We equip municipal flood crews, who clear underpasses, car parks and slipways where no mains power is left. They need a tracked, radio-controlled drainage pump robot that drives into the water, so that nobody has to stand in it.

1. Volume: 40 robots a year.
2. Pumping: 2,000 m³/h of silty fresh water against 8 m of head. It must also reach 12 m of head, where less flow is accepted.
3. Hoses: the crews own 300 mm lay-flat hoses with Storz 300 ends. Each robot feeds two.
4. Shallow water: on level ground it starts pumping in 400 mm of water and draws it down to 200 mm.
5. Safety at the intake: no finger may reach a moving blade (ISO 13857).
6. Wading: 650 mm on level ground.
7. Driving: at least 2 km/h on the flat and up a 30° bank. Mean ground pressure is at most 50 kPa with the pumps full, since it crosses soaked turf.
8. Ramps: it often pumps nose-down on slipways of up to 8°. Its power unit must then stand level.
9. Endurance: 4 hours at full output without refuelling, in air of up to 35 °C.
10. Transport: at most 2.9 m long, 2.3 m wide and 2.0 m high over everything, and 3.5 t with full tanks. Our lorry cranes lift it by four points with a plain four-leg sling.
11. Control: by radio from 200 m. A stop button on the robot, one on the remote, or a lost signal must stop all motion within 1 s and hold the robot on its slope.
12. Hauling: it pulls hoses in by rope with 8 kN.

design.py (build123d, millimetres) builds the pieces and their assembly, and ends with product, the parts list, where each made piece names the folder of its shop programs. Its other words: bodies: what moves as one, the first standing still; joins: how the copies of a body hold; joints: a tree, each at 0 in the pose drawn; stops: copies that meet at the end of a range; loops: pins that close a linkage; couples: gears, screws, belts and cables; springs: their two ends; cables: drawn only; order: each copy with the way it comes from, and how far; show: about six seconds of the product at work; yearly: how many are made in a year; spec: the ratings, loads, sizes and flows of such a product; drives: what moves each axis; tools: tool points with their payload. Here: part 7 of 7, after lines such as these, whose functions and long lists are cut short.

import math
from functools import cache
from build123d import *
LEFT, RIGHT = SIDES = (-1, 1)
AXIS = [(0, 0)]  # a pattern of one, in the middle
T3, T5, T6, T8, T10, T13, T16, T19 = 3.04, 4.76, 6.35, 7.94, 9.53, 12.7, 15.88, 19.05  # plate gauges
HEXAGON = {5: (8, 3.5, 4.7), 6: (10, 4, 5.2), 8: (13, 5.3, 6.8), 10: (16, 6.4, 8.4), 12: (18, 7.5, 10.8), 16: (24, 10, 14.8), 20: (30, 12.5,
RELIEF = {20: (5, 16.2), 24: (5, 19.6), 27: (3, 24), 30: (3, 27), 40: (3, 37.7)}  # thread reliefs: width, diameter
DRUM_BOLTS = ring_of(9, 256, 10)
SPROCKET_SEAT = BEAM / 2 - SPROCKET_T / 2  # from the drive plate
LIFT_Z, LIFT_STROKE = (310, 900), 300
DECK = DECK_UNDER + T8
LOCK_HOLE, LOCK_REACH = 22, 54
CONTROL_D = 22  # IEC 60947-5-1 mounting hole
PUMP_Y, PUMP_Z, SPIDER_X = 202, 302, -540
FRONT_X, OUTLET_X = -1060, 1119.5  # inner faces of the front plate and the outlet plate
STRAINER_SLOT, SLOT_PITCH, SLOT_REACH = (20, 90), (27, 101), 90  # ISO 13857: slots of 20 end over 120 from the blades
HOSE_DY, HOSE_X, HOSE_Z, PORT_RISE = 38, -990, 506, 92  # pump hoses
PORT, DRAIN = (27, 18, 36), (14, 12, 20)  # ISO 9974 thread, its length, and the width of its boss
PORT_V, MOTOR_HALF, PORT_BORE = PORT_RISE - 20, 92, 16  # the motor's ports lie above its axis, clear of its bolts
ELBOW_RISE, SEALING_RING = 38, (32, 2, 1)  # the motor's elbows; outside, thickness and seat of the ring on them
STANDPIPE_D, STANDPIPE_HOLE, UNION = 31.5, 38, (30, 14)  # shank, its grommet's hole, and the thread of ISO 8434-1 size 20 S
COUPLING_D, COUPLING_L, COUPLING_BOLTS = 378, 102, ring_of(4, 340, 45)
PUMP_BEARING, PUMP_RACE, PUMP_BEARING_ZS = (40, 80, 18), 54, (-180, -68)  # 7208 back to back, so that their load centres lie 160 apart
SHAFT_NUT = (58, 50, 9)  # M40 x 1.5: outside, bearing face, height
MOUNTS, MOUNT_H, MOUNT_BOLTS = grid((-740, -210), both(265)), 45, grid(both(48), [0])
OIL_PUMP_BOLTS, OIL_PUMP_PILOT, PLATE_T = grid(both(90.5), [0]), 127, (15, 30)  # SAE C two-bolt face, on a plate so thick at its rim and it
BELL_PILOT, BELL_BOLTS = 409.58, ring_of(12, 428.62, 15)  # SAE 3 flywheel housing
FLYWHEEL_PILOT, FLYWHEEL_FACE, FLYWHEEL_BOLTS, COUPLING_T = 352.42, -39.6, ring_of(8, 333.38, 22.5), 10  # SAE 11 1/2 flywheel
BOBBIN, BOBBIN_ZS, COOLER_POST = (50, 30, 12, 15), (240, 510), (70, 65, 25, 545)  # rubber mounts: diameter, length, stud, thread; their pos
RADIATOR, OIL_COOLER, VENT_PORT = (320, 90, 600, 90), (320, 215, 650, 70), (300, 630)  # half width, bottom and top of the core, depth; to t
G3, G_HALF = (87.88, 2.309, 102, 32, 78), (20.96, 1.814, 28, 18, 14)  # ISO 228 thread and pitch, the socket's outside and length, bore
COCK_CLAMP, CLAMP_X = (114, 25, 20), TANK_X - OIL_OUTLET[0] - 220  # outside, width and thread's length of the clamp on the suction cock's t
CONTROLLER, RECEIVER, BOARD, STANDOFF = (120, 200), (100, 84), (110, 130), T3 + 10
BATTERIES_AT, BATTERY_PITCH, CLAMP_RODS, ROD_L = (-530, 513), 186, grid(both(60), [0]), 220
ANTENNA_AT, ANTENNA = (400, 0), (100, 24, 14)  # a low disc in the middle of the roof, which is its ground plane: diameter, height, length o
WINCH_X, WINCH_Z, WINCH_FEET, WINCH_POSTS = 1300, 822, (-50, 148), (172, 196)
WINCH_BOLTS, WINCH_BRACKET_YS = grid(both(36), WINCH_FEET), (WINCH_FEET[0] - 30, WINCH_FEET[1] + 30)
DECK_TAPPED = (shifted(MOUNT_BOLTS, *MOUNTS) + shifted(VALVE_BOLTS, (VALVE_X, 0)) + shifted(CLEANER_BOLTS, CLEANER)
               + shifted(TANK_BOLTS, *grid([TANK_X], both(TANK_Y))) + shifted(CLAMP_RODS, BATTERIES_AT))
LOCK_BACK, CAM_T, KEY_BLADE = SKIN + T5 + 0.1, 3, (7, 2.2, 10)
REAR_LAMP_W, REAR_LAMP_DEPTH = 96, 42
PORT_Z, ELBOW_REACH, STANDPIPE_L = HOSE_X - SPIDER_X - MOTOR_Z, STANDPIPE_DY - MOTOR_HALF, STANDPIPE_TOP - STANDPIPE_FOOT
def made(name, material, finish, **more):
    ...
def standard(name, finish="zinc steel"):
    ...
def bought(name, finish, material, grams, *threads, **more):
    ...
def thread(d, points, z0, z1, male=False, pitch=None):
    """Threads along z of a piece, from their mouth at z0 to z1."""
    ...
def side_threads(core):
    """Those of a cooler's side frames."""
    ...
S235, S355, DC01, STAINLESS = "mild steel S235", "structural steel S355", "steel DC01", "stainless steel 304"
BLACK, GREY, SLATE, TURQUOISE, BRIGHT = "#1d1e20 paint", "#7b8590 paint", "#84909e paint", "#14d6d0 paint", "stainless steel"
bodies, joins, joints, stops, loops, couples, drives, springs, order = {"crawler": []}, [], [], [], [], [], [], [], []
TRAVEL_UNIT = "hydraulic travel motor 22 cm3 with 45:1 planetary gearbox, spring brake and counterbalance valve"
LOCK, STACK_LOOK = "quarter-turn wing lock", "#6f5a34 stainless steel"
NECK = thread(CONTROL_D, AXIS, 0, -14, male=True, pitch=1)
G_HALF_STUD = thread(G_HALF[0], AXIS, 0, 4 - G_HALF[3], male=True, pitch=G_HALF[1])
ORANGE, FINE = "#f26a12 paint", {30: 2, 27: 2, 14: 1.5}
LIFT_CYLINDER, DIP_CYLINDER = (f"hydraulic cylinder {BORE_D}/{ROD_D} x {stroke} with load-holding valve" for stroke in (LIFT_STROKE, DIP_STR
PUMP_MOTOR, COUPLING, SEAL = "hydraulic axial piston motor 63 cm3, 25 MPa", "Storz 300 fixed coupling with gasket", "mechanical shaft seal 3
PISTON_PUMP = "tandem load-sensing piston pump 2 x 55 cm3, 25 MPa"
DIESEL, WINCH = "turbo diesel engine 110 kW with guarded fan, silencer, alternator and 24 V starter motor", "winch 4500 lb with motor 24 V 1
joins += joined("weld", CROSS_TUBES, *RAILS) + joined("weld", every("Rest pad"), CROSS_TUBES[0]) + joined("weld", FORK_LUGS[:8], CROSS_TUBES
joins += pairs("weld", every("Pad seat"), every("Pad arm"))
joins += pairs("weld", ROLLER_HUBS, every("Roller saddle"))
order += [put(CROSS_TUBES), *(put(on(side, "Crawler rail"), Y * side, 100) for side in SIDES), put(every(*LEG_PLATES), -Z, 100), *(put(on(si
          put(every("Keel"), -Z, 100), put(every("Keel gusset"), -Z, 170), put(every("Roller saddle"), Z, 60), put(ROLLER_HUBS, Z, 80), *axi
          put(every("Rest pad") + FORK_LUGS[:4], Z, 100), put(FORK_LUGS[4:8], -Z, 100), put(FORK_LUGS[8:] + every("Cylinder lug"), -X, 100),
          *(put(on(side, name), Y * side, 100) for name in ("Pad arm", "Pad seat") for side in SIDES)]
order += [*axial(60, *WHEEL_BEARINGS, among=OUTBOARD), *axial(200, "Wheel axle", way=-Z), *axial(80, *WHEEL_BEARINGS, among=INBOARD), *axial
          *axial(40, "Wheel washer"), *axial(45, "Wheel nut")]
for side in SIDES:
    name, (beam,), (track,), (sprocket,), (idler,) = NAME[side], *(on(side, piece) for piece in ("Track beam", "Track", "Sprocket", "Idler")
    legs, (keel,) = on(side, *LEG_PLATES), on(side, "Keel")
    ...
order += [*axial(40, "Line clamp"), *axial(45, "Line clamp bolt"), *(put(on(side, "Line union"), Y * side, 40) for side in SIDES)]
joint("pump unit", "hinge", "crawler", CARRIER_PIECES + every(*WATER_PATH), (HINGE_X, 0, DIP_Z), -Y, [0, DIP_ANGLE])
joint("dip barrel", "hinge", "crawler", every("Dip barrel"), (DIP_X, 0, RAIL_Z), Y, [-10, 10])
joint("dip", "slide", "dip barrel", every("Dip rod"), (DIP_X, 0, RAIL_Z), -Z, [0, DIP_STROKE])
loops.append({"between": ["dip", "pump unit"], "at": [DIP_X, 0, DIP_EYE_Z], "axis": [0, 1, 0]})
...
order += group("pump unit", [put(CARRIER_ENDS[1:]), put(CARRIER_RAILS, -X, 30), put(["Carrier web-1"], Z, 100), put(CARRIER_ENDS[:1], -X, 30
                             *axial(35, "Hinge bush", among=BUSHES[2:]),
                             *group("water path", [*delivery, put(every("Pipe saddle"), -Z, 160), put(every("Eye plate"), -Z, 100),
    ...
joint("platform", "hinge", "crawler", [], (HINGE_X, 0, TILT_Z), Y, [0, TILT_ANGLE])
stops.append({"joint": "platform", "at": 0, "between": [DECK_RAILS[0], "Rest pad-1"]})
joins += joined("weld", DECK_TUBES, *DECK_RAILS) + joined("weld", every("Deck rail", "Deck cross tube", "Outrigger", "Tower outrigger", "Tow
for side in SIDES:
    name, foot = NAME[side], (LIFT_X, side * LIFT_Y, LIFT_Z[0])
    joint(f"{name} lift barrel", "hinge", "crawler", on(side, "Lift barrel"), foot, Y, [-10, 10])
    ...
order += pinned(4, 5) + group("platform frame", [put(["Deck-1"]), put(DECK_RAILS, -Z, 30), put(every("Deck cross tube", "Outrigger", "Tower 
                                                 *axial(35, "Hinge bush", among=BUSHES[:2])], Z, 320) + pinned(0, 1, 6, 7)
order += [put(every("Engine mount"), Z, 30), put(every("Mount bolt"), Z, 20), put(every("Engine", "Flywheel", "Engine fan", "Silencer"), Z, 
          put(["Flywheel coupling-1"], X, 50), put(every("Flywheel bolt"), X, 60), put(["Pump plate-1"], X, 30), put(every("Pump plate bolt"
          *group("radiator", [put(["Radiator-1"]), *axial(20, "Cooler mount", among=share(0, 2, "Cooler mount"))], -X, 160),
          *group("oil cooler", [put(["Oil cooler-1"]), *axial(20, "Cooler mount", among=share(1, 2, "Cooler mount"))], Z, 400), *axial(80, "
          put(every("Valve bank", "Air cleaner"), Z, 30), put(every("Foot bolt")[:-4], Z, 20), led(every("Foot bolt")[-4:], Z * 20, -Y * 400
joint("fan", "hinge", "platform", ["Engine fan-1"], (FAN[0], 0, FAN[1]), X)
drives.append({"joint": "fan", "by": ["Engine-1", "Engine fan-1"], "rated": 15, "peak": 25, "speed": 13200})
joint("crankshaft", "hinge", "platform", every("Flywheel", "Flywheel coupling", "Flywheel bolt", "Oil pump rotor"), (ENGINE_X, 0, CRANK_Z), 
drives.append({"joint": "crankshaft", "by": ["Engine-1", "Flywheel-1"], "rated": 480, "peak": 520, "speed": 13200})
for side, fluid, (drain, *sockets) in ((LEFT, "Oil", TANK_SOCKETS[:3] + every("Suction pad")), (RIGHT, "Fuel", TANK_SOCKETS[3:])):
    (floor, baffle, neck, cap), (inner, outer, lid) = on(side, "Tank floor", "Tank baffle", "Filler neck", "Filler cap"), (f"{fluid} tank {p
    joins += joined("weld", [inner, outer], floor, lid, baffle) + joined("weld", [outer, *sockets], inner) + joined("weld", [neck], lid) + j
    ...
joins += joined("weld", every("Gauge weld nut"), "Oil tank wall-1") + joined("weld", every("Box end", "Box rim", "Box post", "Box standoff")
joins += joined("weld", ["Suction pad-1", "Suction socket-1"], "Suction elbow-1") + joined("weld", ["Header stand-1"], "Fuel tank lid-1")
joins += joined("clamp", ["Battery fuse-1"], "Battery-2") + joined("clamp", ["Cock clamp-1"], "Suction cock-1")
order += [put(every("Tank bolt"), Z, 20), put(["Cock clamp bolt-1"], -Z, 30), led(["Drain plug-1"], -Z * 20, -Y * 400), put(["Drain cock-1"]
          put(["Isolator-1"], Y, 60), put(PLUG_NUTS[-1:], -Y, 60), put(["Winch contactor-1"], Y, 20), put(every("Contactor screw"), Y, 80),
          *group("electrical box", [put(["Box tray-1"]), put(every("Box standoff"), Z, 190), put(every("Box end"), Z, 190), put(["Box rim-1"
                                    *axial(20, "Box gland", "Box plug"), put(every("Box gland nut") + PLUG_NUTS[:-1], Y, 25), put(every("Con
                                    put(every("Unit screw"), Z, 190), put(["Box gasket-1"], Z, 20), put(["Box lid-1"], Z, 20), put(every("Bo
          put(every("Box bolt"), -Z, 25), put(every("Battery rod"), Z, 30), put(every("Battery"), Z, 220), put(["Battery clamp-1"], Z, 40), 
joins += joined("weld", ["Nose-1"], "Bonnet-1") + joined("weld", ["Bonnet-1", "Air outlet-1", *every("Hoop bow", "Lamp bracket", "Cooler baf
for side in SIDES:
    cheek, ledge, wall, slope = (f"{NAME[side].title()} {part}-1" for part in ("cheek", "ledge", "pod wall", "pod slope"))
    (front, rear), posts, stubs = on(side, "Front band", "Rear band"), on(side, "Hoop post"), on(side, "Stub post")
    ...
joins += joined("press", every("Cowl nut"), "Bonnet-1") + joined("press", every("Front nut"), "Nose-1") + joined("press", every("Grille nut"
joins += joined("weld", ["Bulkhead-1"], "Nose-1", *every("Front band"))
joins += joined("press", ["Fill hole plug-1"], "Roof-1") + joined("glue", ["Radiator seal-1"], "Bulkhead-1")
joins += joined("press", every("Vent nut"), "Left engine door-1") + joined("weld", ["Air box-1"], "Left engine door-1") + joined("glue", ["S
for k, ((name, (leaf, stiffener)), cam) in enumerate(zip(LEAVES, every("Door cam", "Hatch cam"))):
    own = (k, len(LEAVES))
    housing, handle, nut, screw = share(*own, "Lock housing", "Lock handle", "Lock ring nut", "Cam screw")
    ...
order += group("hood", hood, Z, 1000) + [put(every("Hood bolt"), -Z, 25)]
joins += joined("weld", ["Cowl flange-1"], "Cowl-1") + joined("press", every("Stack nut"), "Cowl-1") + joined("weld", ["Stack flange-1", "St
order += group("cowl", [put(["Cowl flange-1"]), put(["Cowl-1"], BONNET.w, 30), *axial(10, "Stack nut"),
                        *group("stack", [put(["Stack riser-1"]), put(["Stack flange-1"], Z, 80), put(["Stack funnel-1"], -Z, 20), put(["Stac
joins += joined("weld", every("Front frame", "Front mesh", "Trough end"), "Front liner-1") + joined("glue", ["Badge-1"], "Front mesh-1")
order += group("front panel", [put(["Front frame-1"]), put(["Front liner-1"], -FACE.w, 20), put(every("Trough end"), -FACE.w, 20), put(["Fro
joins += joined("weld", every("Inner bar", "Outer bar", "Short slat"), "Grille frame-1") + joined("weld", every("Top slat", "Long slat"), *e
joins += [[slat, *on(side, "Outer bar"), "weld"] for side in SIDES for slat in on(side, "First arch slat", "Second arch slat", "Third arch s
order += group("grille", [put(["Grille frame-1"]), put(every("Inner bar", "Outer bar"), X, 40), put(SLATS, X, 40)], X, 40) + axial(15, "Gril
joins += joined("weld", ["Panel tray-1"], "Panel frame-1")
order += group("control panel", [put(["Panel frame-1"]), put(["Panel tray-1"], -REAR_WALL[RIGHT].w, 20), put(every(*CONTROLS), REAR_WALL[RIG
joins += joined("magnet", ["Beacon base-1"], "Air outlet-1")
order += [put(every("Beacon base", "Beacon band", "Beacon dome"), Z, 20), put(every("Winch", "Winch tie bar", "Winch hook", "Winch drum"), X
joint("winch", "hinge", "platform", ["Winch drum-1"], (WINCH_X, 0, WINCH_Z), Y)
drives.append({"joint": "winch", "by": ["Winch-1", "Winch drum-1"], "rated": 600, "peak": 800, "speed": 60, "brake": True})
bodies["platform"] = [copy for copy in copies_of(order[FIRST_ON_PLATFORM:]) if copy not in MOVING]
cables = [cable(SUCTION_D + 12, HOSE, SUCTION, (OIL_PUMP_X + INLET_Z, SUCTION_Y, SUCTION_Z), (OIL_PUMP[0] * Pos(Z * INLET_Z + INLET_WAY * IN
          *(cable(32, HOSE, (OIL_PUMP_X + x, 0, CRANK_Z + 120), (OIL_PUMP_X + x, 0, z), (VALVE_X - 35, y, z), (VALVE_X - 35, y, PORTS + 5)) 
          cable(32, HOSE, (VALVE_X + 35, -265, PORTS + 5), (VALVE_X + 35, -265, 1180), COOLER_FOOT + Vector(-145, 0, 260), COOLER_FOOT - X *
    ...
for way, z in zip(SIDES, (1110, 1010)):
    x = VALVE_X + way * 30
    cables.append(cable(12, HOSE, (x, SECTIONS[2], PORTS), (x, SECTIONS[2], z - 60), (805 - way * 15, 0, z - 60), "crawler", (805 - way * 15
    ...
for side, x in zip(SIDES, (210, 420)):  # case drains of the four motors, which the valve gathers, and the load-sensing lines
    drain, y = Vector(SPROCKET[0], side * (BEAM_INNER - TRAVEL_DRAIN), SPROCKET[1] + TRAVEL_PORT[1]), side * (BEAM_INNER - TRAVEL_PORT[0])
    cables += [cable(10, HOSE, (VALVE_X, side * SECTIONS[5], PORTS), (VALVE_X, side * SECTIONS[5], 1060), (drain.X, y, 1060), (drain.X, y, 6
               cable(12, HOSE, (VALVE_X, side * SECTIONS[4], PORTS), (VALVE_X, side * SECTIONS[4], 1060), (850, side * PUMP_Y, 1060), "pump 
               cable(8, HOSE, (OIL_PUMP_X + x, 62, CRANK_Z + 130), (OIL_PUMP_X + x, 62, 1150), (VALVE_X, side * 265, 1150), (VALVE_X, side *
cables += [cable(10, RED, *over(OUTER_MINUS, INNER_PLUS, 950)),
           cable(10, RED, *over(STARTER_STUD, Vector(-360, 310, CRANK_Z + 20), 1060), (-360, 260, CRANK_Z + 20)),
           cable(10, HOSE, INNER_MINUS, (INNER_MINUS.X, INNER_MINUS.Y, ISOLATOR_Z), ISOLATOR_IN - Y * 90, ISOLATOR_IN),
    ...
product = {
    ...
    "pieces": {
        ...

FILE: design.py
        "Travel drum": bought(TRAVEL_UNIT, "#3a3d40 paint", "alloy steel 42CrMo4", 22500, thread(12, DRUM_BOLTS, SPROCKET_SEAT, 20)),
        "Travel motor washer": standard("ISO7089 M12"),
        "Travel motor bolt": standard("ISO4762 M12x35"),
        "Sprocket": made("Sprocket", "wear steel 450 HB", BLACK),
        "Sprocket bolt": standard("ISO4762 M12x40"),

        "Track": bought("rubber track 320 x 90 x 58 with steel cords and cores", "#3b3b3a rubber", "rubber NR", 172000),
        "Left side plate": made("Left side plate", S235, SLATE),
        "Right side plate": made("Right side plate", S235, SLATE),
        "Lifting pad": made("Lifting pad", S355, "#33363a paint"),
        "Pad bolt": standard("ISO4017 M12x40", "blackened steel"),
        "Ring swivel": bought("swivel lifting point M16, 1.5 t", "blackened steel", "alloy steel 42CrMo4", 450, thread(16, AXIS, 0, -18, male=True)),
        "Lifting ring": bought("swivel lifting point M16, 1.5 t", "#e8301c paint", "alloy steel 42CrMo4", 420),
        "Nose": made("Nose", DC01, GREY),
        "Bonnet": made("Bonnet", DC01, GREY),
        "Roof": made("Roof", DC01, GREY),
        "Left cheek": made("Left cheek", DC01, GREY),
        "Right cheek": made("Right cheek", DC01, GREY),
        "Front band": made("Front band", DC01, GREY),
        "Rear band": made("Rear band", DC01, GREY),
        "Left ledge": made("Left ledge", DC01, TURQUOISE),
        "Right ledge": made("Right ledge", DC01, TURQUOISE),
        "Left pod wall": made("Left pod wall", DC01, TURQUOISE),
        "Right pod wall": made("Right pod wall", DC01, TURQUOISE),
        "Left pod slope": made("Left pod slope", DC01, TURQUOISE),
        "Right pod slope": made("Right pod slope", DC01, TURQUOISE),
        "Air outlet": made("Air outlet", DC01, GREY),
        "Hoop post": made("Hoop post", S235, GREY),
        "Hoop bow": made("Hoop bow", S235, GREY),
        "Stub post": made("Stub post", S235, GREY),
        "Post foot": made("Post foot", S235, GREY),
        "Hood bolt": standard("ISO4017 M10x20"),
        "Engine door jamb": made("Engine door jamb", S235, BLACK),
        "Rear door jamb": made("Rear door jamb", S235, BLACK),
        "Hinge strip": made("Hinge strip", S235, GREY),
        "Lamp bracket": made("Lamp bracket", S235, GREY),
        "Bulkhead": made("Bulkhead", DC01, BLACK),
        "Radiator seal": made("Radiator seal", "foam", "black rubber"),
        "Cooler baffle": made("Cooler baffle", DC01, BLACK),
        "Fill hole plug": bought("blanking plug 100", "#7b8590 rubber", "rubber EPDM", 95),
        "Left engine door": made("Left engine door", DC01, TURQUOISE),
        "Right engine door": made("Right engine door", DC01, TURQUOISE),
        "Rear door": made("Rear door", DC01, TURQUOISE),
        "Engine door stiffener": made("Engine door stiffener", S235, TURQUOISE),
        "Rear door stiffener": made("Rear door stiffener", S235, TURQUOISE),
        "Door vent": made("Door vent", STAINLESS, BRIGHT),
        "Air box": made("Air box", DC01, TURQUOISE),
        "Snorkel seal": made("Snorkel seal", "foam", "black rubber"),
        "Vent nut": standard("CLINCH M5"),
        "Vent screw": standard("ISO7380 M5x8", BRIGHT),
        "Left hatch": made("Left hatch", DC01, TURQUOISE),
        "Right hatch": made("Right hatch", DC01, TURQUOISE),
        "Hatch seal": made("Hatch seal", "rubber EPDM", "black rubber"),
        "Hinge wall leaf": bought("stainless butt hinge 80 x 68", BRIGHT, STAINLESS, 75),
        "Hinge door leaf": bought("stainless butt hinge 80 x 68", BRIGHT, STAINLESS, 65),
        "Hinge wall screw": standard("ISO7380 M5x10", BRIGHT),
        "Hinge door screw": standard("ISO7380 M5x10", BRIGHT),
        "Lock housing": bought(LOCK, "black plastic", "zinc", 35, thread(LOCK_HOLE, AXIS, 0, 0.1 - LOCK_BACK, male=True, pitch=1)),
        "Lock handle": bought(LOCK, "black plastic", "zinc", 80, thread(5, AXIS, 0.3 - LOCK_BACK - CAM_T, 3)),
        "Lock key": bought(LOCK, "black plastic", "brass C260", 8),
        "Lock ring nut": bought("panel nut M22 x 1", "zinc steel", "brass C360", 8, thread(LOCK_HOLE, AXIS, 0, 4, pitch=1)),
        "Door cam": bought("straight cam 54 for a quarter-turn lock", "zinc steel", S235, 28),
        "Hatch cam": bought("cranked cam for a quarter-turn lock", "zinc steel", S235, 40),
        "Cam screw": standard("ISO4017 M5x10"),
        "Cowl": made("Cowl", DC01, GREY),
        "Cowl flange": made("Cowl flange", DC01, GREY),
        "Cowl nut": standard("CLINCH M6"),
        "Cowl screw": standard("ISO7380 M6x10", BRIGHT),
        "Stack flange": made("Stack flange", STAINLESS, STACK_LOOK),
        "Stack riser": made("Stack riser", STAINLESS, STACK_LOOK),
        "Stack funnel": bought("stainless weld reducer 102 x 70", STACK_LOOK, STAINLESS, 170),
        "Stack elbow": bought("stainless weld elbow 70 x 1.6", STACK_LOOK, STAINLESS, 210),
        "Stack tip": made("Stack tip", STAINLESS, STACK_LOOK),
        "Stack nut": standard("CLINCH M6"),
        "Stack screw": standard("ISO7380 M6x10", BRIGHT),
        "Front frame": made("Front frame", DC01, GREY),
        "Front liner": made("Front liner", DC01, GREY),
        "Front mesh": made("Front mesh", DC01, GREY),
        "Trough end": made("Trough end", DC01, GREY),
        "Badge": made("Badge", STAINLESS, BRIGHT),
        "Front nut": standard("CLINCH M6"),
        "Front screw": standard("ISO7380 M6x10", BRIGHT),
        "Grille frame": made("Grille frame", S235, GREY),
        "Inner bar": made("Inner bar", S235, GREY),
        "Outer bar": made("Outer bar", S235, GREY),
        "Top slat": made("Top slat", S235, GREY),
        "Long slat": made("Long slat", S235, GREY),
        "First arch slat": made("First arch slat", S235, GREY),
        "Second arch slat": made("Second arch slat", S235, GREY),
        "Third arch slat": made("Third arch slat", S235, GREY),
        "Short slat": made("Short slat", S235, GREY),
        "Grille nut": standard("CLINCH M6"),
        "Grille screw": standard("ISO7380 M6x12", BRIGHT),
        "Front lamp": bought("round LED work lamp 24 V 27 W", "black paint", "aluminium A380", 480, thread(8, AXIS, 0, -16, male=True)),
        "Front lamp lens": bought("round LED work lamp 24 V 27 W", "#f4f4ee plastic", "PC", 40),
        "Front lamp nut": standard("ISO7040 M8"),
        "Rear lamp": bought("square LED work lamp 24 V 27 W", "black paint", "aluminium A380", 420, thread(8, AXIS, -REAR_LAMP_DEPTH, -REAR_LAMP_DEPTH - 16, male=True)),
        "Rear lamp lens": bought("square LED work lamp 24 V 27 W", "#f4f4ee plastic", "PC", 50),
        "Rear lamp nut": standard("ISO7040 M8"),
        "Beacon base": bought("LED beacon 24 V 10 W with magnet foot", "black plastic", "ABS", 420),
        "Beacon band": bought("LED beacon 24 V 10 W with magnet foot", "chrome", "ABS", 60),
        "Beacon dome": bought("LED beacon 24 V 10 W with magnet foot", "#f58410 plastic", "PC", 110),
        "Outlet gland": standard("GLAND M12", "chrome"),
        "Outlet gland nut": standard("ISO4035 M12x1.5"),
        "Panel frame": made("Panel frame", STAINLESS, BRIGHT),
        "Panel tray": made("Panel tray", STAINLESS, BRIGHT),
        "Panel nut": standard("CLINCH M5"),
        "Panel screw": standard("ISO7380 M5x8", BRIGHT),
        "Push button": bought("push button 22 mm, IP67, 24 V 3 A", BRIGHT, STAINLESS, 45, NECK),
        "Pressure gauge": bought("panel pressure gauge 0 to 400 bar, electric", "#dfe6ee paint", STAINLESS, 260, NECK),
        "Engine meter": bought("CAN engine display 24 V 3 W", "black plastic", "PC-ABS", 200, NECK),
        "Knob": bought("potentiometer 22 mm with knob, 10 k", "black plastic", "PA6-GF30", 90, NECK),
        "Pilot lamp": bought("pilot lamp 22 mm, 24 V 0.5 W", "#d82020 plastic", "PC", 25, NECK),
        "Key switch": bought("key starter switch 24 V 15 A", "black plastic", "zinc", 110, NECK),
        "Main switch": bought("rotary main switch 24 V 40 A", "#3a3c40 plastic", "PA6-GF30", 150, NECK),
        "Stop button": bought("emergency stop button 22 mm, normally closed, 24 V 6 A", "#d82020 plastic", "PA6-GF30", 70, NECK),
        "Control nut": bought("panel nut M22 x 1", "zinc steel", "brass C360", 8, thread(CONTROL_D, AXIS, 0, 4, pitch=1)),
        "Pivot pin": made("Pivot pin", "alloy steel 42CrMo4", "zinc steel"),
        "Pin washer": standard("ISO7089 M20"),
        "Pin nut": standard("ISO7040 M20"),
        "Keeper screw": standard("ISO4762 M8x12", BRIGHT),
        "Grease nipple": bought("grease nipple DIN 71412 A M6", BRIGHT, STAINLESS, 3, thread(6, AXIS, 0, -5.5, male=True)),
        "Hinge eye": made("Hinge eye", S355, BLACK),
        "Hinge bush": made("Hinge bush", "phosphor bronze", "bronze"),
        "Lift barrel": bought(LIFT_CYLINDER, ORANGE, S355, 6200),
        "Lift rod": bought(LIFT_CYLINDER, "chrome", "steel C45", 5000),
        "Dip barrel": bought(DIP_CYLINDER, ORANGE, S355, 5200),
        "Dip rod": bought(DIP_CYLINDER, "chrome", "steel C45", 3500),
        "Carrier rail": made("Carrier rail", S355, BLACK),
        "Carrier end": made("Carrier end", S355, BLACK),
        "Carrier web": made("Carrier web", S355, BLACK),
        "Pipe saddle": made("Pipe saddle", STAINLESS, BRIGHT),
        "Eye plate": made("Eye plate", STAINLESS, BRIGHT),
        "Front plate": made("Front plate", S235, BLACK),
        "Front plate bolt": standard("ISO4017 M10x20", BRIGHT),
        "Intake flange": made("Intake flange", STAINLESS, BRIGHT),
        "Intake hood": made("Intake hood", STAINLESS, BRIGHT),
        "Intake side": made("Intake side", STAINLESS, BRIGHT),
        "Gauge boss": made("Gauge boss", STAINLESS, BRIGHT),
        "Gauge plug": standard("ISO4026 M8x8", BRIGHT),
        "Key hole plug": bought("blanking plug 10", "black rubber", "rubber NBR", 2),
        "Strainer": made("Strainer", STAINLESS, BRIGHT),
        "Strainer rib": made("Strainer rib", STAINLESS, BRIGHT),
        "Skid": made("Skid", STAINLESS, BRIGHT),
        "Spider": made("Spider", STAINLESS, BRIGHT),
        "Pump casing": made("Pump casing", STAINLESS, BRIGHT),
        "Casing flange": made("Casing flange", STAINLESS, BRIGHT),
        "Spacer ring": made("Spacer ring", STAINLESS, BRIGHT),
        "Pipe O-ring": bought("O-ring 305 x 4 NBR", "black rubber", "rubber NBR", 15),
        "Pipe flange": made("Pipe flange", STAINLESS, BRIGHT),
        "Flange bolt": standard("ISO4017 M8x25", BRIGHT),
        "Delivery pipe": made("Delivery pipe", STAINLESS, BRIGHT),
        "Vane pod": made("Vane pod", STAINLESS, BRIGHT),
        "Pod cone": bought("stainless weld reducer 127 x 34", BRIGHT, STAINLESS, 850),
        "Guide vane": made("Guide vane", STAINLESS, BRIGHT),
        "Outlet plate": made("Outlet plate", STAINLESS, BRIGHT),
        "Outlet plate bolt": standard("ISO4017 M10x20", BRIGHT),
        "Hose coupling": bought(COUPLING, "aluminium", "aluminium A356", 6300, thread(10, COUPLING_BOLTS, 0, 18)),
        "Coupling seal": bought(COUPLING, "black rubber", "rubber NBR", 120),
        "Coupling bolt": standard("ISO4762 M10x25", BRIGHT),
        "Bearing housing": made("Bearing housing", STAINLESS, BRIGHT),
        "Housing bolt": standard("ISO4762 M8x35", BRIGHT),
        "Oil plug": standard("ISO4026 M8x10", BRIGHT),
        "Pilot O-ring": bought("O-ring 101 x 3 NBR", "black rubber", "rubber NBR", 3),
        "Pump shaft": made("Pump shaft", "stainless steel 420", BRIGHT),
        "Pump bearing inner": bought("angular contact ball bearing 7208", "steel", "bearing steel 100Cr6", 130),
        "Pump bearing outer": bought("angular contact ball bearing 7208", "steel", "bearing steel 100Cr6", 240),
        "Bearing spacer": made("Bearing spacer", S355, "steel"),
        "Shaft nut": bought("self-locking shaft nut M40 x 1.5", "steel", "steel C45", 90, thread(PUMP_BEARING[0], AXIS, 0, SHAFT_NUT[2], pitch=1.5)),
        "Sleeve key": bought("parallel key 1/4 x 1/4 x 1 1/4 inch", "steel", "steel C45", 10),
        "Shaft sleeve": made("Shaft sleeve", "alloy steel 42CrMo4", "steel"),
        "Set screw": standard("ISO4026 M8x10", "blackened steel"),
        "Motor adapter": made("Motor adapter", STAINLESS, BRIGHT),
        "Pump motor": bought(PUMP_MOTOR, BLACK, "ductile iron", 14500,
                             [{"male": False, "d": DRAIN[0], "pitch": FINE[14], "from": [0, PORT_RISE, PORT_Z], "to": [0, PORT_RISE - DRAIN[1] - 2, PORT_Z]}],
                             [{"male": False, "d": PORT[0], "pitch": FINE[27], "from": [way * MOTOR_HALF, PORT_V, PORT_Z], "to": [way * (MOTOR_HALF - PORT[1] - 2), PORT_V, PORT_Z]} for way in SIDES]),
        "Pump motor rotor": bought(PUMP_MOTOR, "steel", "alloy steel 42CrMo4", 3800),
        "Pump motor bolt": standard("ISO4762 M12x120", BRIGHT),
        "Motor elbow": bought("adjustable street elbow M27 x 2 with O-ring, 40 MPa", BRIGHT, "stainless steel 316", 560, thread(PORT[0], AXIS, 0, -PORT[1], male=True, pitch=FINE[27]),
                              [{"male": False, "d": PORT[0], "pitch": FINE[27], "from": [0, ELBOW_RISE - SEALING_RING[2], ELBOW_REACH], "to": [0, ELBOW_RISE - PORT[1] - 2, ELBOW_REACH]}]),
        "Sealing ring": bought("sealing ring DIN 7603 A 27 x 32", "copper", "copper", 4),
        "Standpipe": made("Standpipe", STAINLESS, BRIGHT, threads=thread(PORT[0], AXIS, -RELIEF[PORT[0]][0], -PORT[1], male=True, pitch=FINE[27]) + thread(UNION[0], AXIS, STANDPIPE_L - UNION[1], STANDPIPE_L, male=True, pitch=FINE[30])),
        "Port grommet": bought("top-hat grommet 31 x 38", "black rubber", "rubber NBR", 7),
        "Drain grommet": bought("top-hat grommet 14 x 20", "black rubber", "rubber NBR", 3),
        "Port elbow": bought("swivel nut elbow ISO 8434-1, 20 S", BRIGHT, "stainless steel 316", 340, thread(UNION[0], AXIS, -UNION[1], 0, pitch=FINE[30])),
        "Drain elbow": bought("long stud elbow M14 x 1.5", BRIGHT, "stainless steel 316", 110, thread(14, AXIS, 0, -DRAIN[1], male=True, pitch=FINE[14])),
        "Seal seat": bought(SEAL, "#33363a plastic", "stainless steel 316", 60),
        "Seal head": bought(SEAL, BRIGHT, "stainless steel 316", 170),
        "Impeller key": bought("parallel key DIN 6885 A 8 x 7 x 50", BRIGHT, "stainless steel 316", 21),
        "Impeller": made("Impeller", STAINLESS, BRIGHT),
        "Impeller washer": standard("ISO7089 M20", BRIGHT),
        "Impeller nut": standard("ISO7040 M20", BRIGHT),
        "Deck rail": made("Deck rail", S355, BLACK),
        "Deck cross tube": made("Deck cross tube", S355, BLACK),
        "Outrigger": made("Outrigger", S355, BLACK),
        "Tower outrigger": made("Tower outrigger", S355, BLACK),
        "Deck": made("Deck", S355, BLACK, threads=thread(8, DECK_TAPPED, T6 / 2, -T6 / 2)),
        "Tower plate": made("Tower plate", S355, BLACK),
        "Engine mount": bought("rubber bell mount M12, 250 kg", "black rubber", S235, 520, thread(12, AXIS, MOUNT_H, MOUNT_H - 24)),
        "Engine": bought(DIESEL, "#2b2e33 paint", "cast iron", 350000, [{"male": False, "d": 10, "pitch": 1.5, "from": [0, y, z], "to": [-20, y, z]} for y, z in BELL_BOLTS]),
        "Flywheel": bought(DIESEL, "steel", "cast iron", 35000, thread(10, FLYWHEEL_BOLTS, FLYWHEEL_FACE, FLYWHEEL_FACE - 20)),
        "Engine fan": bought(DIESEL, "#c8321e plastic", "PA6-GF30", 2200),
        "Silencer": bought(DIESEL, BRIGHT, STAINLESS, 11000),
        "Engine bolt": standard("ISO4017 M12x30"),
        "Flywheel coupling": bought("flange coupling SAE 11 1/2 with splined steel hub SAE C, 800 N m", "#d8d2b8 plastic", "PA6-GF30", 2800),
        "Flywheel bolt": standard("ISO4762 M10x25"),
        "Pump plate": bought("pump mounting flange SAE 3 to SAE C", BLACK, "ductile iron", 20000, thread(16, OIL_PUMP_BOLTS, PLATE_T[1], 0)),
        "Pump plate bolt": standard("ISO4017 M10x30"),
        "Oil pump": bought(PISTON_PUMP, BLACK, "ductile iron", 48000),
        "Oil pump rotor": bought(PISTON_PUMP, "steel", "alloy steel 42CrMo4", 14000),
        "Oil pump bolt": standard("ISO4017 M16x45"),
        "Radiator": bought("radiator with shroud for a 110 kW engine", BLACK, "aluminium 3003-H14", 42000, side_threads(RADIATOR)),
        "Oil cooler": bought("oil cooler 25 kW with suction fan 24 V 200 W", BLACK, "aluminium 3003-H14", 28000, side_threads(OIL_COOLER)),
        "Cooler post": made("Cooler post", S235, BLACK),
        "Cooler mount": bought("rubber bobbin mount 50 x 30, M10 male and female", "black rubber", S235, 150, thread(10, AXIS, 0, -BOBBIN[2], male=True), thread(10, AXIS, BOBBIN[1], BOBBIN[1] - BOBBIN[3])),
        "Cooler bolt": standard("ISO4017 M10x16"),
        "Valve bank": bought("six-section proportional valve, 24 V, with pressure and temperature sensors", "#2a4f8f paint", "ductile iron", 48000),
        "Air cleaner": bought("dry air cleaner with flanged snorkel, on its stand", "black plastic", "PP", 6500),
        "Mount bolt": standard("ISO4017 M8x12"),
        "Foot bolt": standard("ISO4017 M8x12"),
        "Tank floor": made("Tank floor", S235, BLACK),
        "Oil tank inner wall": made("Oil tank inner wall", S235, BLACK),
        "Fuel tank inner wall": made("Fuel tank inner wall", S235, BLACK),
        "Oil tank wall": made("Oil tank wall", S235, BLACK),
        "Fuel tank wall": made("Fuel tank wall", S235, BLACK),
        "Tank baffle": made("Tank baffle", S235, BLACK),
        "Suction pad": made("Suction pad", S235, BLACK),
        "Suction elbow": bought("short-radius weld elbow 88.9 x 5.5", BLACK, S235, 1350),
        "Suction socket": bought("weld socket G 3", BLACK, S235, 690, thread(G3[0], AXIS, G3[3], 0, pitch=G3[1])),
        "Tank socket": bought("weld socket G 1/2", BLACK, S235, 38, thread(G_HALF[0], AXIS, G_HALF[3], 0, pitch=G_HALF[1])),
        "Suction cock": bought("ball valve G 3 with barbed tail 76", "zinc steel", "brass CW617N", 5800, thread(G3[0], AXIS, 0, 4 - G3[3], male=True, pitch=G3[1])),
        "Cock clamp": bought("rubber-lined pipe clamp 102 with M10 boss", "zinc steel", S235, 330, thread(10, AXIS, 0, COCK_CLAMP[2])),
        "Cock clamp bolt": standard("ISO4017 M10x25"),
        "Fuel cock": bought("ball valve G 1/2 with barbed tail 12", "zinc steel", "brass CW617N", 240, G_HALF_STUD),
        "Drain plug": bought("screw plug DIN 908 G 1/2 with seal", "zinc steel", S235, 50, G_HALF_STUD),
        "Drain cock": bought("drain cock G 1/2 with long stem and screw cap", "chrome", "brass CW617N", 370, G_HALF_STUD),
        "Cock guard": made("Cock guard", S235, BLACK),
        "Hose stud": bought("straight stud coupling G 1/2", "zinc steel", S235, 75, G_HALF_STUD),
        "Oil tank lid": made("Oil tank lid", S235, BLACK),
        "Fuel tank lid": made("Fuel tank lid", S235, BLACK),
        "Filler neck": bought("weld-on filler neck M76 x 3", BLACK, S235, 320, thread(76, AXIS, 45, 25, male=True, pitch=3)),
        "Filler cap": bought("breather filler cap M76 x 3", "zinc steel", "zinc", 260, thread(76, AXIS, 28, 45, pitch=3)),
        "Return filter": bought("tank-top return filter, 330 l/min", "aluminium", "aluminium A380", 4100),
        "Filter bolt": standard("ISO4017 M8x20"),
        "Fuel sender": bought("fuel level sender with return pipe, 24 V", "aluminium", "aluminium A380", 600),
        "Header stand": made("Header stand", S235, BLACK),
        "Header tank": bought("coolant header tank 5.5 l with 1 bar cap and two vent ports", "aluminium", "aluminium 5052-H32", 1700),
        "Header screw": standard("ISO4017 M6x12"),
        "Tank lid screw": standard("ISO4017 M6x12"),
        "Tank bolt": standard("ISO4017 M8x16"),
        "Gauge weld nut": bought("weld nut DIN 929 M12", "steel", S235, 17, thread(12, AXIS, 0, HEXAGON[12][2])),
        "Level gauge": bought("oil level gauge, 127 mm centres", "black paint", "aluminium A380", 190),
        "Gauge glass": bought("oil level gauge, 127 mm centres", "#d9d39a plastic", "PA6", 14),
        "Gauge bolt": bought("banjo bolt M12 x 30 with sealing washers", "zinc steel", S235, 35, thread(12, AXIS, -14, -30, male=True)),
        "Winch bracket": made("Winch bracket", S355, BLACK),
        "Box post": made("Box post", S235, GREY),
        "Antenna": bought("low-profile 433 MHz roof antenna with M16 stud and gasket, IP67", "#7b8590 plastic", "ASA", 180, thread(16, AXIS, 0, -ANTENNA[2], male=True, pitch=1.5)),
        "Antenna nut": bought("lock nut M16 x 1.5", "chrome", "brass C360", 6, thread(16, AXIS, 0, 5, pitch=1.5)),
        "Battery fuse": bought("battery pole clamp with fuses 80 A and 40 A, 32 V", "#b3241c plastic", "brass CW617N", 160),
        "Box tray": made("Box tray", DC01, GREY),
        "Box end": made("Box end", DC01, GREY),
        "Box rim": made("Box rim", S235, GREY),
        "Box standoff": bought("weld stud ISO 13918 IT, M4 x 10", "zinc steel", S235, 3, thread(4, AXIS, STANDOFF, T3 + 1.5)),
        "Box gland": bought("cable gland M16, IP68", "black plastic", "PA6", 9, thread(16, AXIS, 0, -9, male=True, pitch=1.5)),
        "Box gland nut": bought("gland nut M16", "black plastic", "PA6", 2, thread(16, AXIS, 0, 5, pitch=1.5)),
        "Box plug": bought("keyed panel socket M22 with its plug, IP68", "black plastic", "PA6-GF30", 45, NECK),
        "Box plug nut": bought("panel nut M22 x 1", "zinc steel", "brass C360", 8, thread(CONTROL_D, AXIS, 0, 4, pitch=1)),
        "Box bolt": standard("ISO4017 M8x20"),
        "Controller": bought("mobile machine controller 24 V 10 W, CAN, IP67", "aluminium", "aluminium A380", 950),
        "Radio receiver": bought("radio remote receiver 24 V 3 W, CAN, 300 m, with two stop relays (ISO 13849 PL d)", "#e8b020 plastic", "PA6-GF30", 380),
        "Relay board": made("Relay board", "FR4", "#1f6b3a paint"),
        "Unit screw": standard("ISO7380 M4x8"),
        "Battery frame": made("Battery frame", S235, BLACK),
        "Battery": bought("sealed lead-acid starter battery 12 V 54 Ah, size L1", "black plastic", "PP", 13000),

        "Battery rod": standard(f"ROD M8x{ROD_L}"),
        "Battery clamp": made("Battery clamp", S235, BLACK),
        "Battery nut": standard("ISO7040 M8"),
        "Switch bracket": made("Switch bracket", S235, BLACK),
        "Isolator": bought("lockable battery isolator switch 24 V 250 A, IP67", "#b3241c plastic", "PA6-GF30", 260, NECK),
        "Winch contactor": bought("sealed contactor 24 V 200 A with 2 W coil and suppressor", "black plastic", "PA6-GF30", 430),
        "Contactor screw": standard("ISO7380 M5x10"),
        "Box gasket": made("Box gasket", "rubber EPDM", "black rubber"),
        "Box lid": made("Box lid", DC01, GREY),
        "Box lid screw": standard("ISO7380 M5x12", BRIGHT),
        "Winch": bought(WINCH, "#26282b paint", "aluminium A380", 8500, thread(8, WINCH_BOLTS, DECK - WINCH_Z, DECK - WINCH_Z + 18)),
        "Winch tie bar": bought(WINCH, "aluminium", "aluminium 6061-T6", 60),
        "Winch hook": bought(WINCH, "zinc steel", "alloy steel 42CrMo4", 60),
        "Winch drum": bought(WINCH, "zinc steel", S235, 4200),
        "Winch bolt": standard("ISO4017 M8x20"),
        "Line clamp": bought("twin pipe clamp DIN 3015, 12 mm", "#2f7a5c plastic", "PP", 35),
        "Line clamp bolt": standard("ISO4017 M6x35"),
        "Line union": bought("straight union ISO 8434-1, 12 L", "zinc steel", S235, 85),
    },
    "bodies": bodies,
    "joins": joins,
    "joints": joints,
    "stops": stops,
    "loops": loops,
    "couples": couples,
    "springs": springs,
    "drives": drives,
    "tools": [{"on": "Spider-1", "at": [SPIDER_X, 0, PUMP_Z], "payload_kg": 300}],
    # Supply: two 12 V 54 Ah batteries in series, charged by the engine's 28 V 55 A alternator. Minus goes through the isolator (250 A), which so cuts every load, to engine block, winch and board.
    #   24 V, 35 mm2, from the plus pole: starter (170 A); through an 80 A fuse on the pole and the winch contactor, the winch with its own reversing contactor (50 A, 110 A at stall).
    #   24 V, 30 A, through a 40 A fuse on the pole and the main switch on the panel (a lead of 2 x 6 mm2) to the relay board, whose fuses feed:
    #     F1 5 A   controller (10 W), radio receiver (3 W, with a coaxial lead to its antenna) and, by the panel's four-core lead, display, gauge, key switch and buttons
    #     F2 7.5 A the stop button, by the same lead; behind it, by a four-core lead, the receiver's two stop contacts, one to the coil of K1 and one to that of K4.
    #              K1 and K4 are force-guided and in series: they feed the valve rail, the winch contactor's coil and the engine's run signal. Their break contacts tell the controller that both have dropped, or it won't start.
    #     F3 10 A  relay K2: four front and two rear lamps (6.8 A) and the beacon (0.4 A)
    #     F4 15 A  relay K3: the oil cooler's fan (8.3 A)
    #   Panel signals, 18 x 0.5 mm2 from the controller to the panel's loom: CAN to the display (2), the key's run and start (2), buttons (3), knobs (2, with 5 V and ground), pilot lamps (4), gauge (1), spare (2).
    #   Engine lead, from the controller: CAN, supply and run signal of the engine's controller, and the start line to the starter's relay, which is live only while K1 and K4 are closed.
    #   Valve lead, from the controller: PWM outputs (0.8 A each) on the valve rail to left track, left pump, dip, lift, right pump and right track; back come pressure, temperature and the fuel sender.
    #   Two more outputs on the valve rail work the winch's reversing contactor. CAN joins controller, receiver, engine and display.
    #   The stop button, the remote's stop or half a second without its signal drops K1 and K4, whatever the controller does: all spools centre, the engine stops and can't be cranked, the winch loses its supply, the spring brakes of the tracks close, and the holding valves lock the cylinders.
    # Oil: 2 x 120 l/min at 25 MPa; each pump feeds one half of the valve, and the return passes cooler and filter; the cylinders' sections are limited to 18 MPa, 21 at the peak.
    #   The case drains of the pump and of the motors each have a port of their own in the tank, under the oil's level. Pressure hoses have crimped ends.
    "cables": cables,
    "order": order,
    "show": [{"move": {"left track": 360, "right track": 360}, "seconds": 1.5}, {"light": True, "seconds": 0.5}, {"move": {"left lift": LIFT_STROKE, "right lift": LIFT_STROKE}, "seconds": 1.5},
             {"move": {"dip": 68, "winch": 60}, "seconds": 1}, {"move": {"left impeller": 1440, "right impeller": 1440, "crankshaft": 2160, "fan": 2160}, "seconds": 2, "steady": True}],
    "spec": {"grams": 2950000, "volts": 24,
             "flows": [{"of": "water", "bar": 1.2, "in": [SPIDER_X - 60, side * PUMP_Y + 120, PUMP_Z], "out": [OUTLET_X + 40, side * PUMP_Y, PUMP_Z], "bore": STRAINER_SLOT[0]} for side in SIDES]},
}
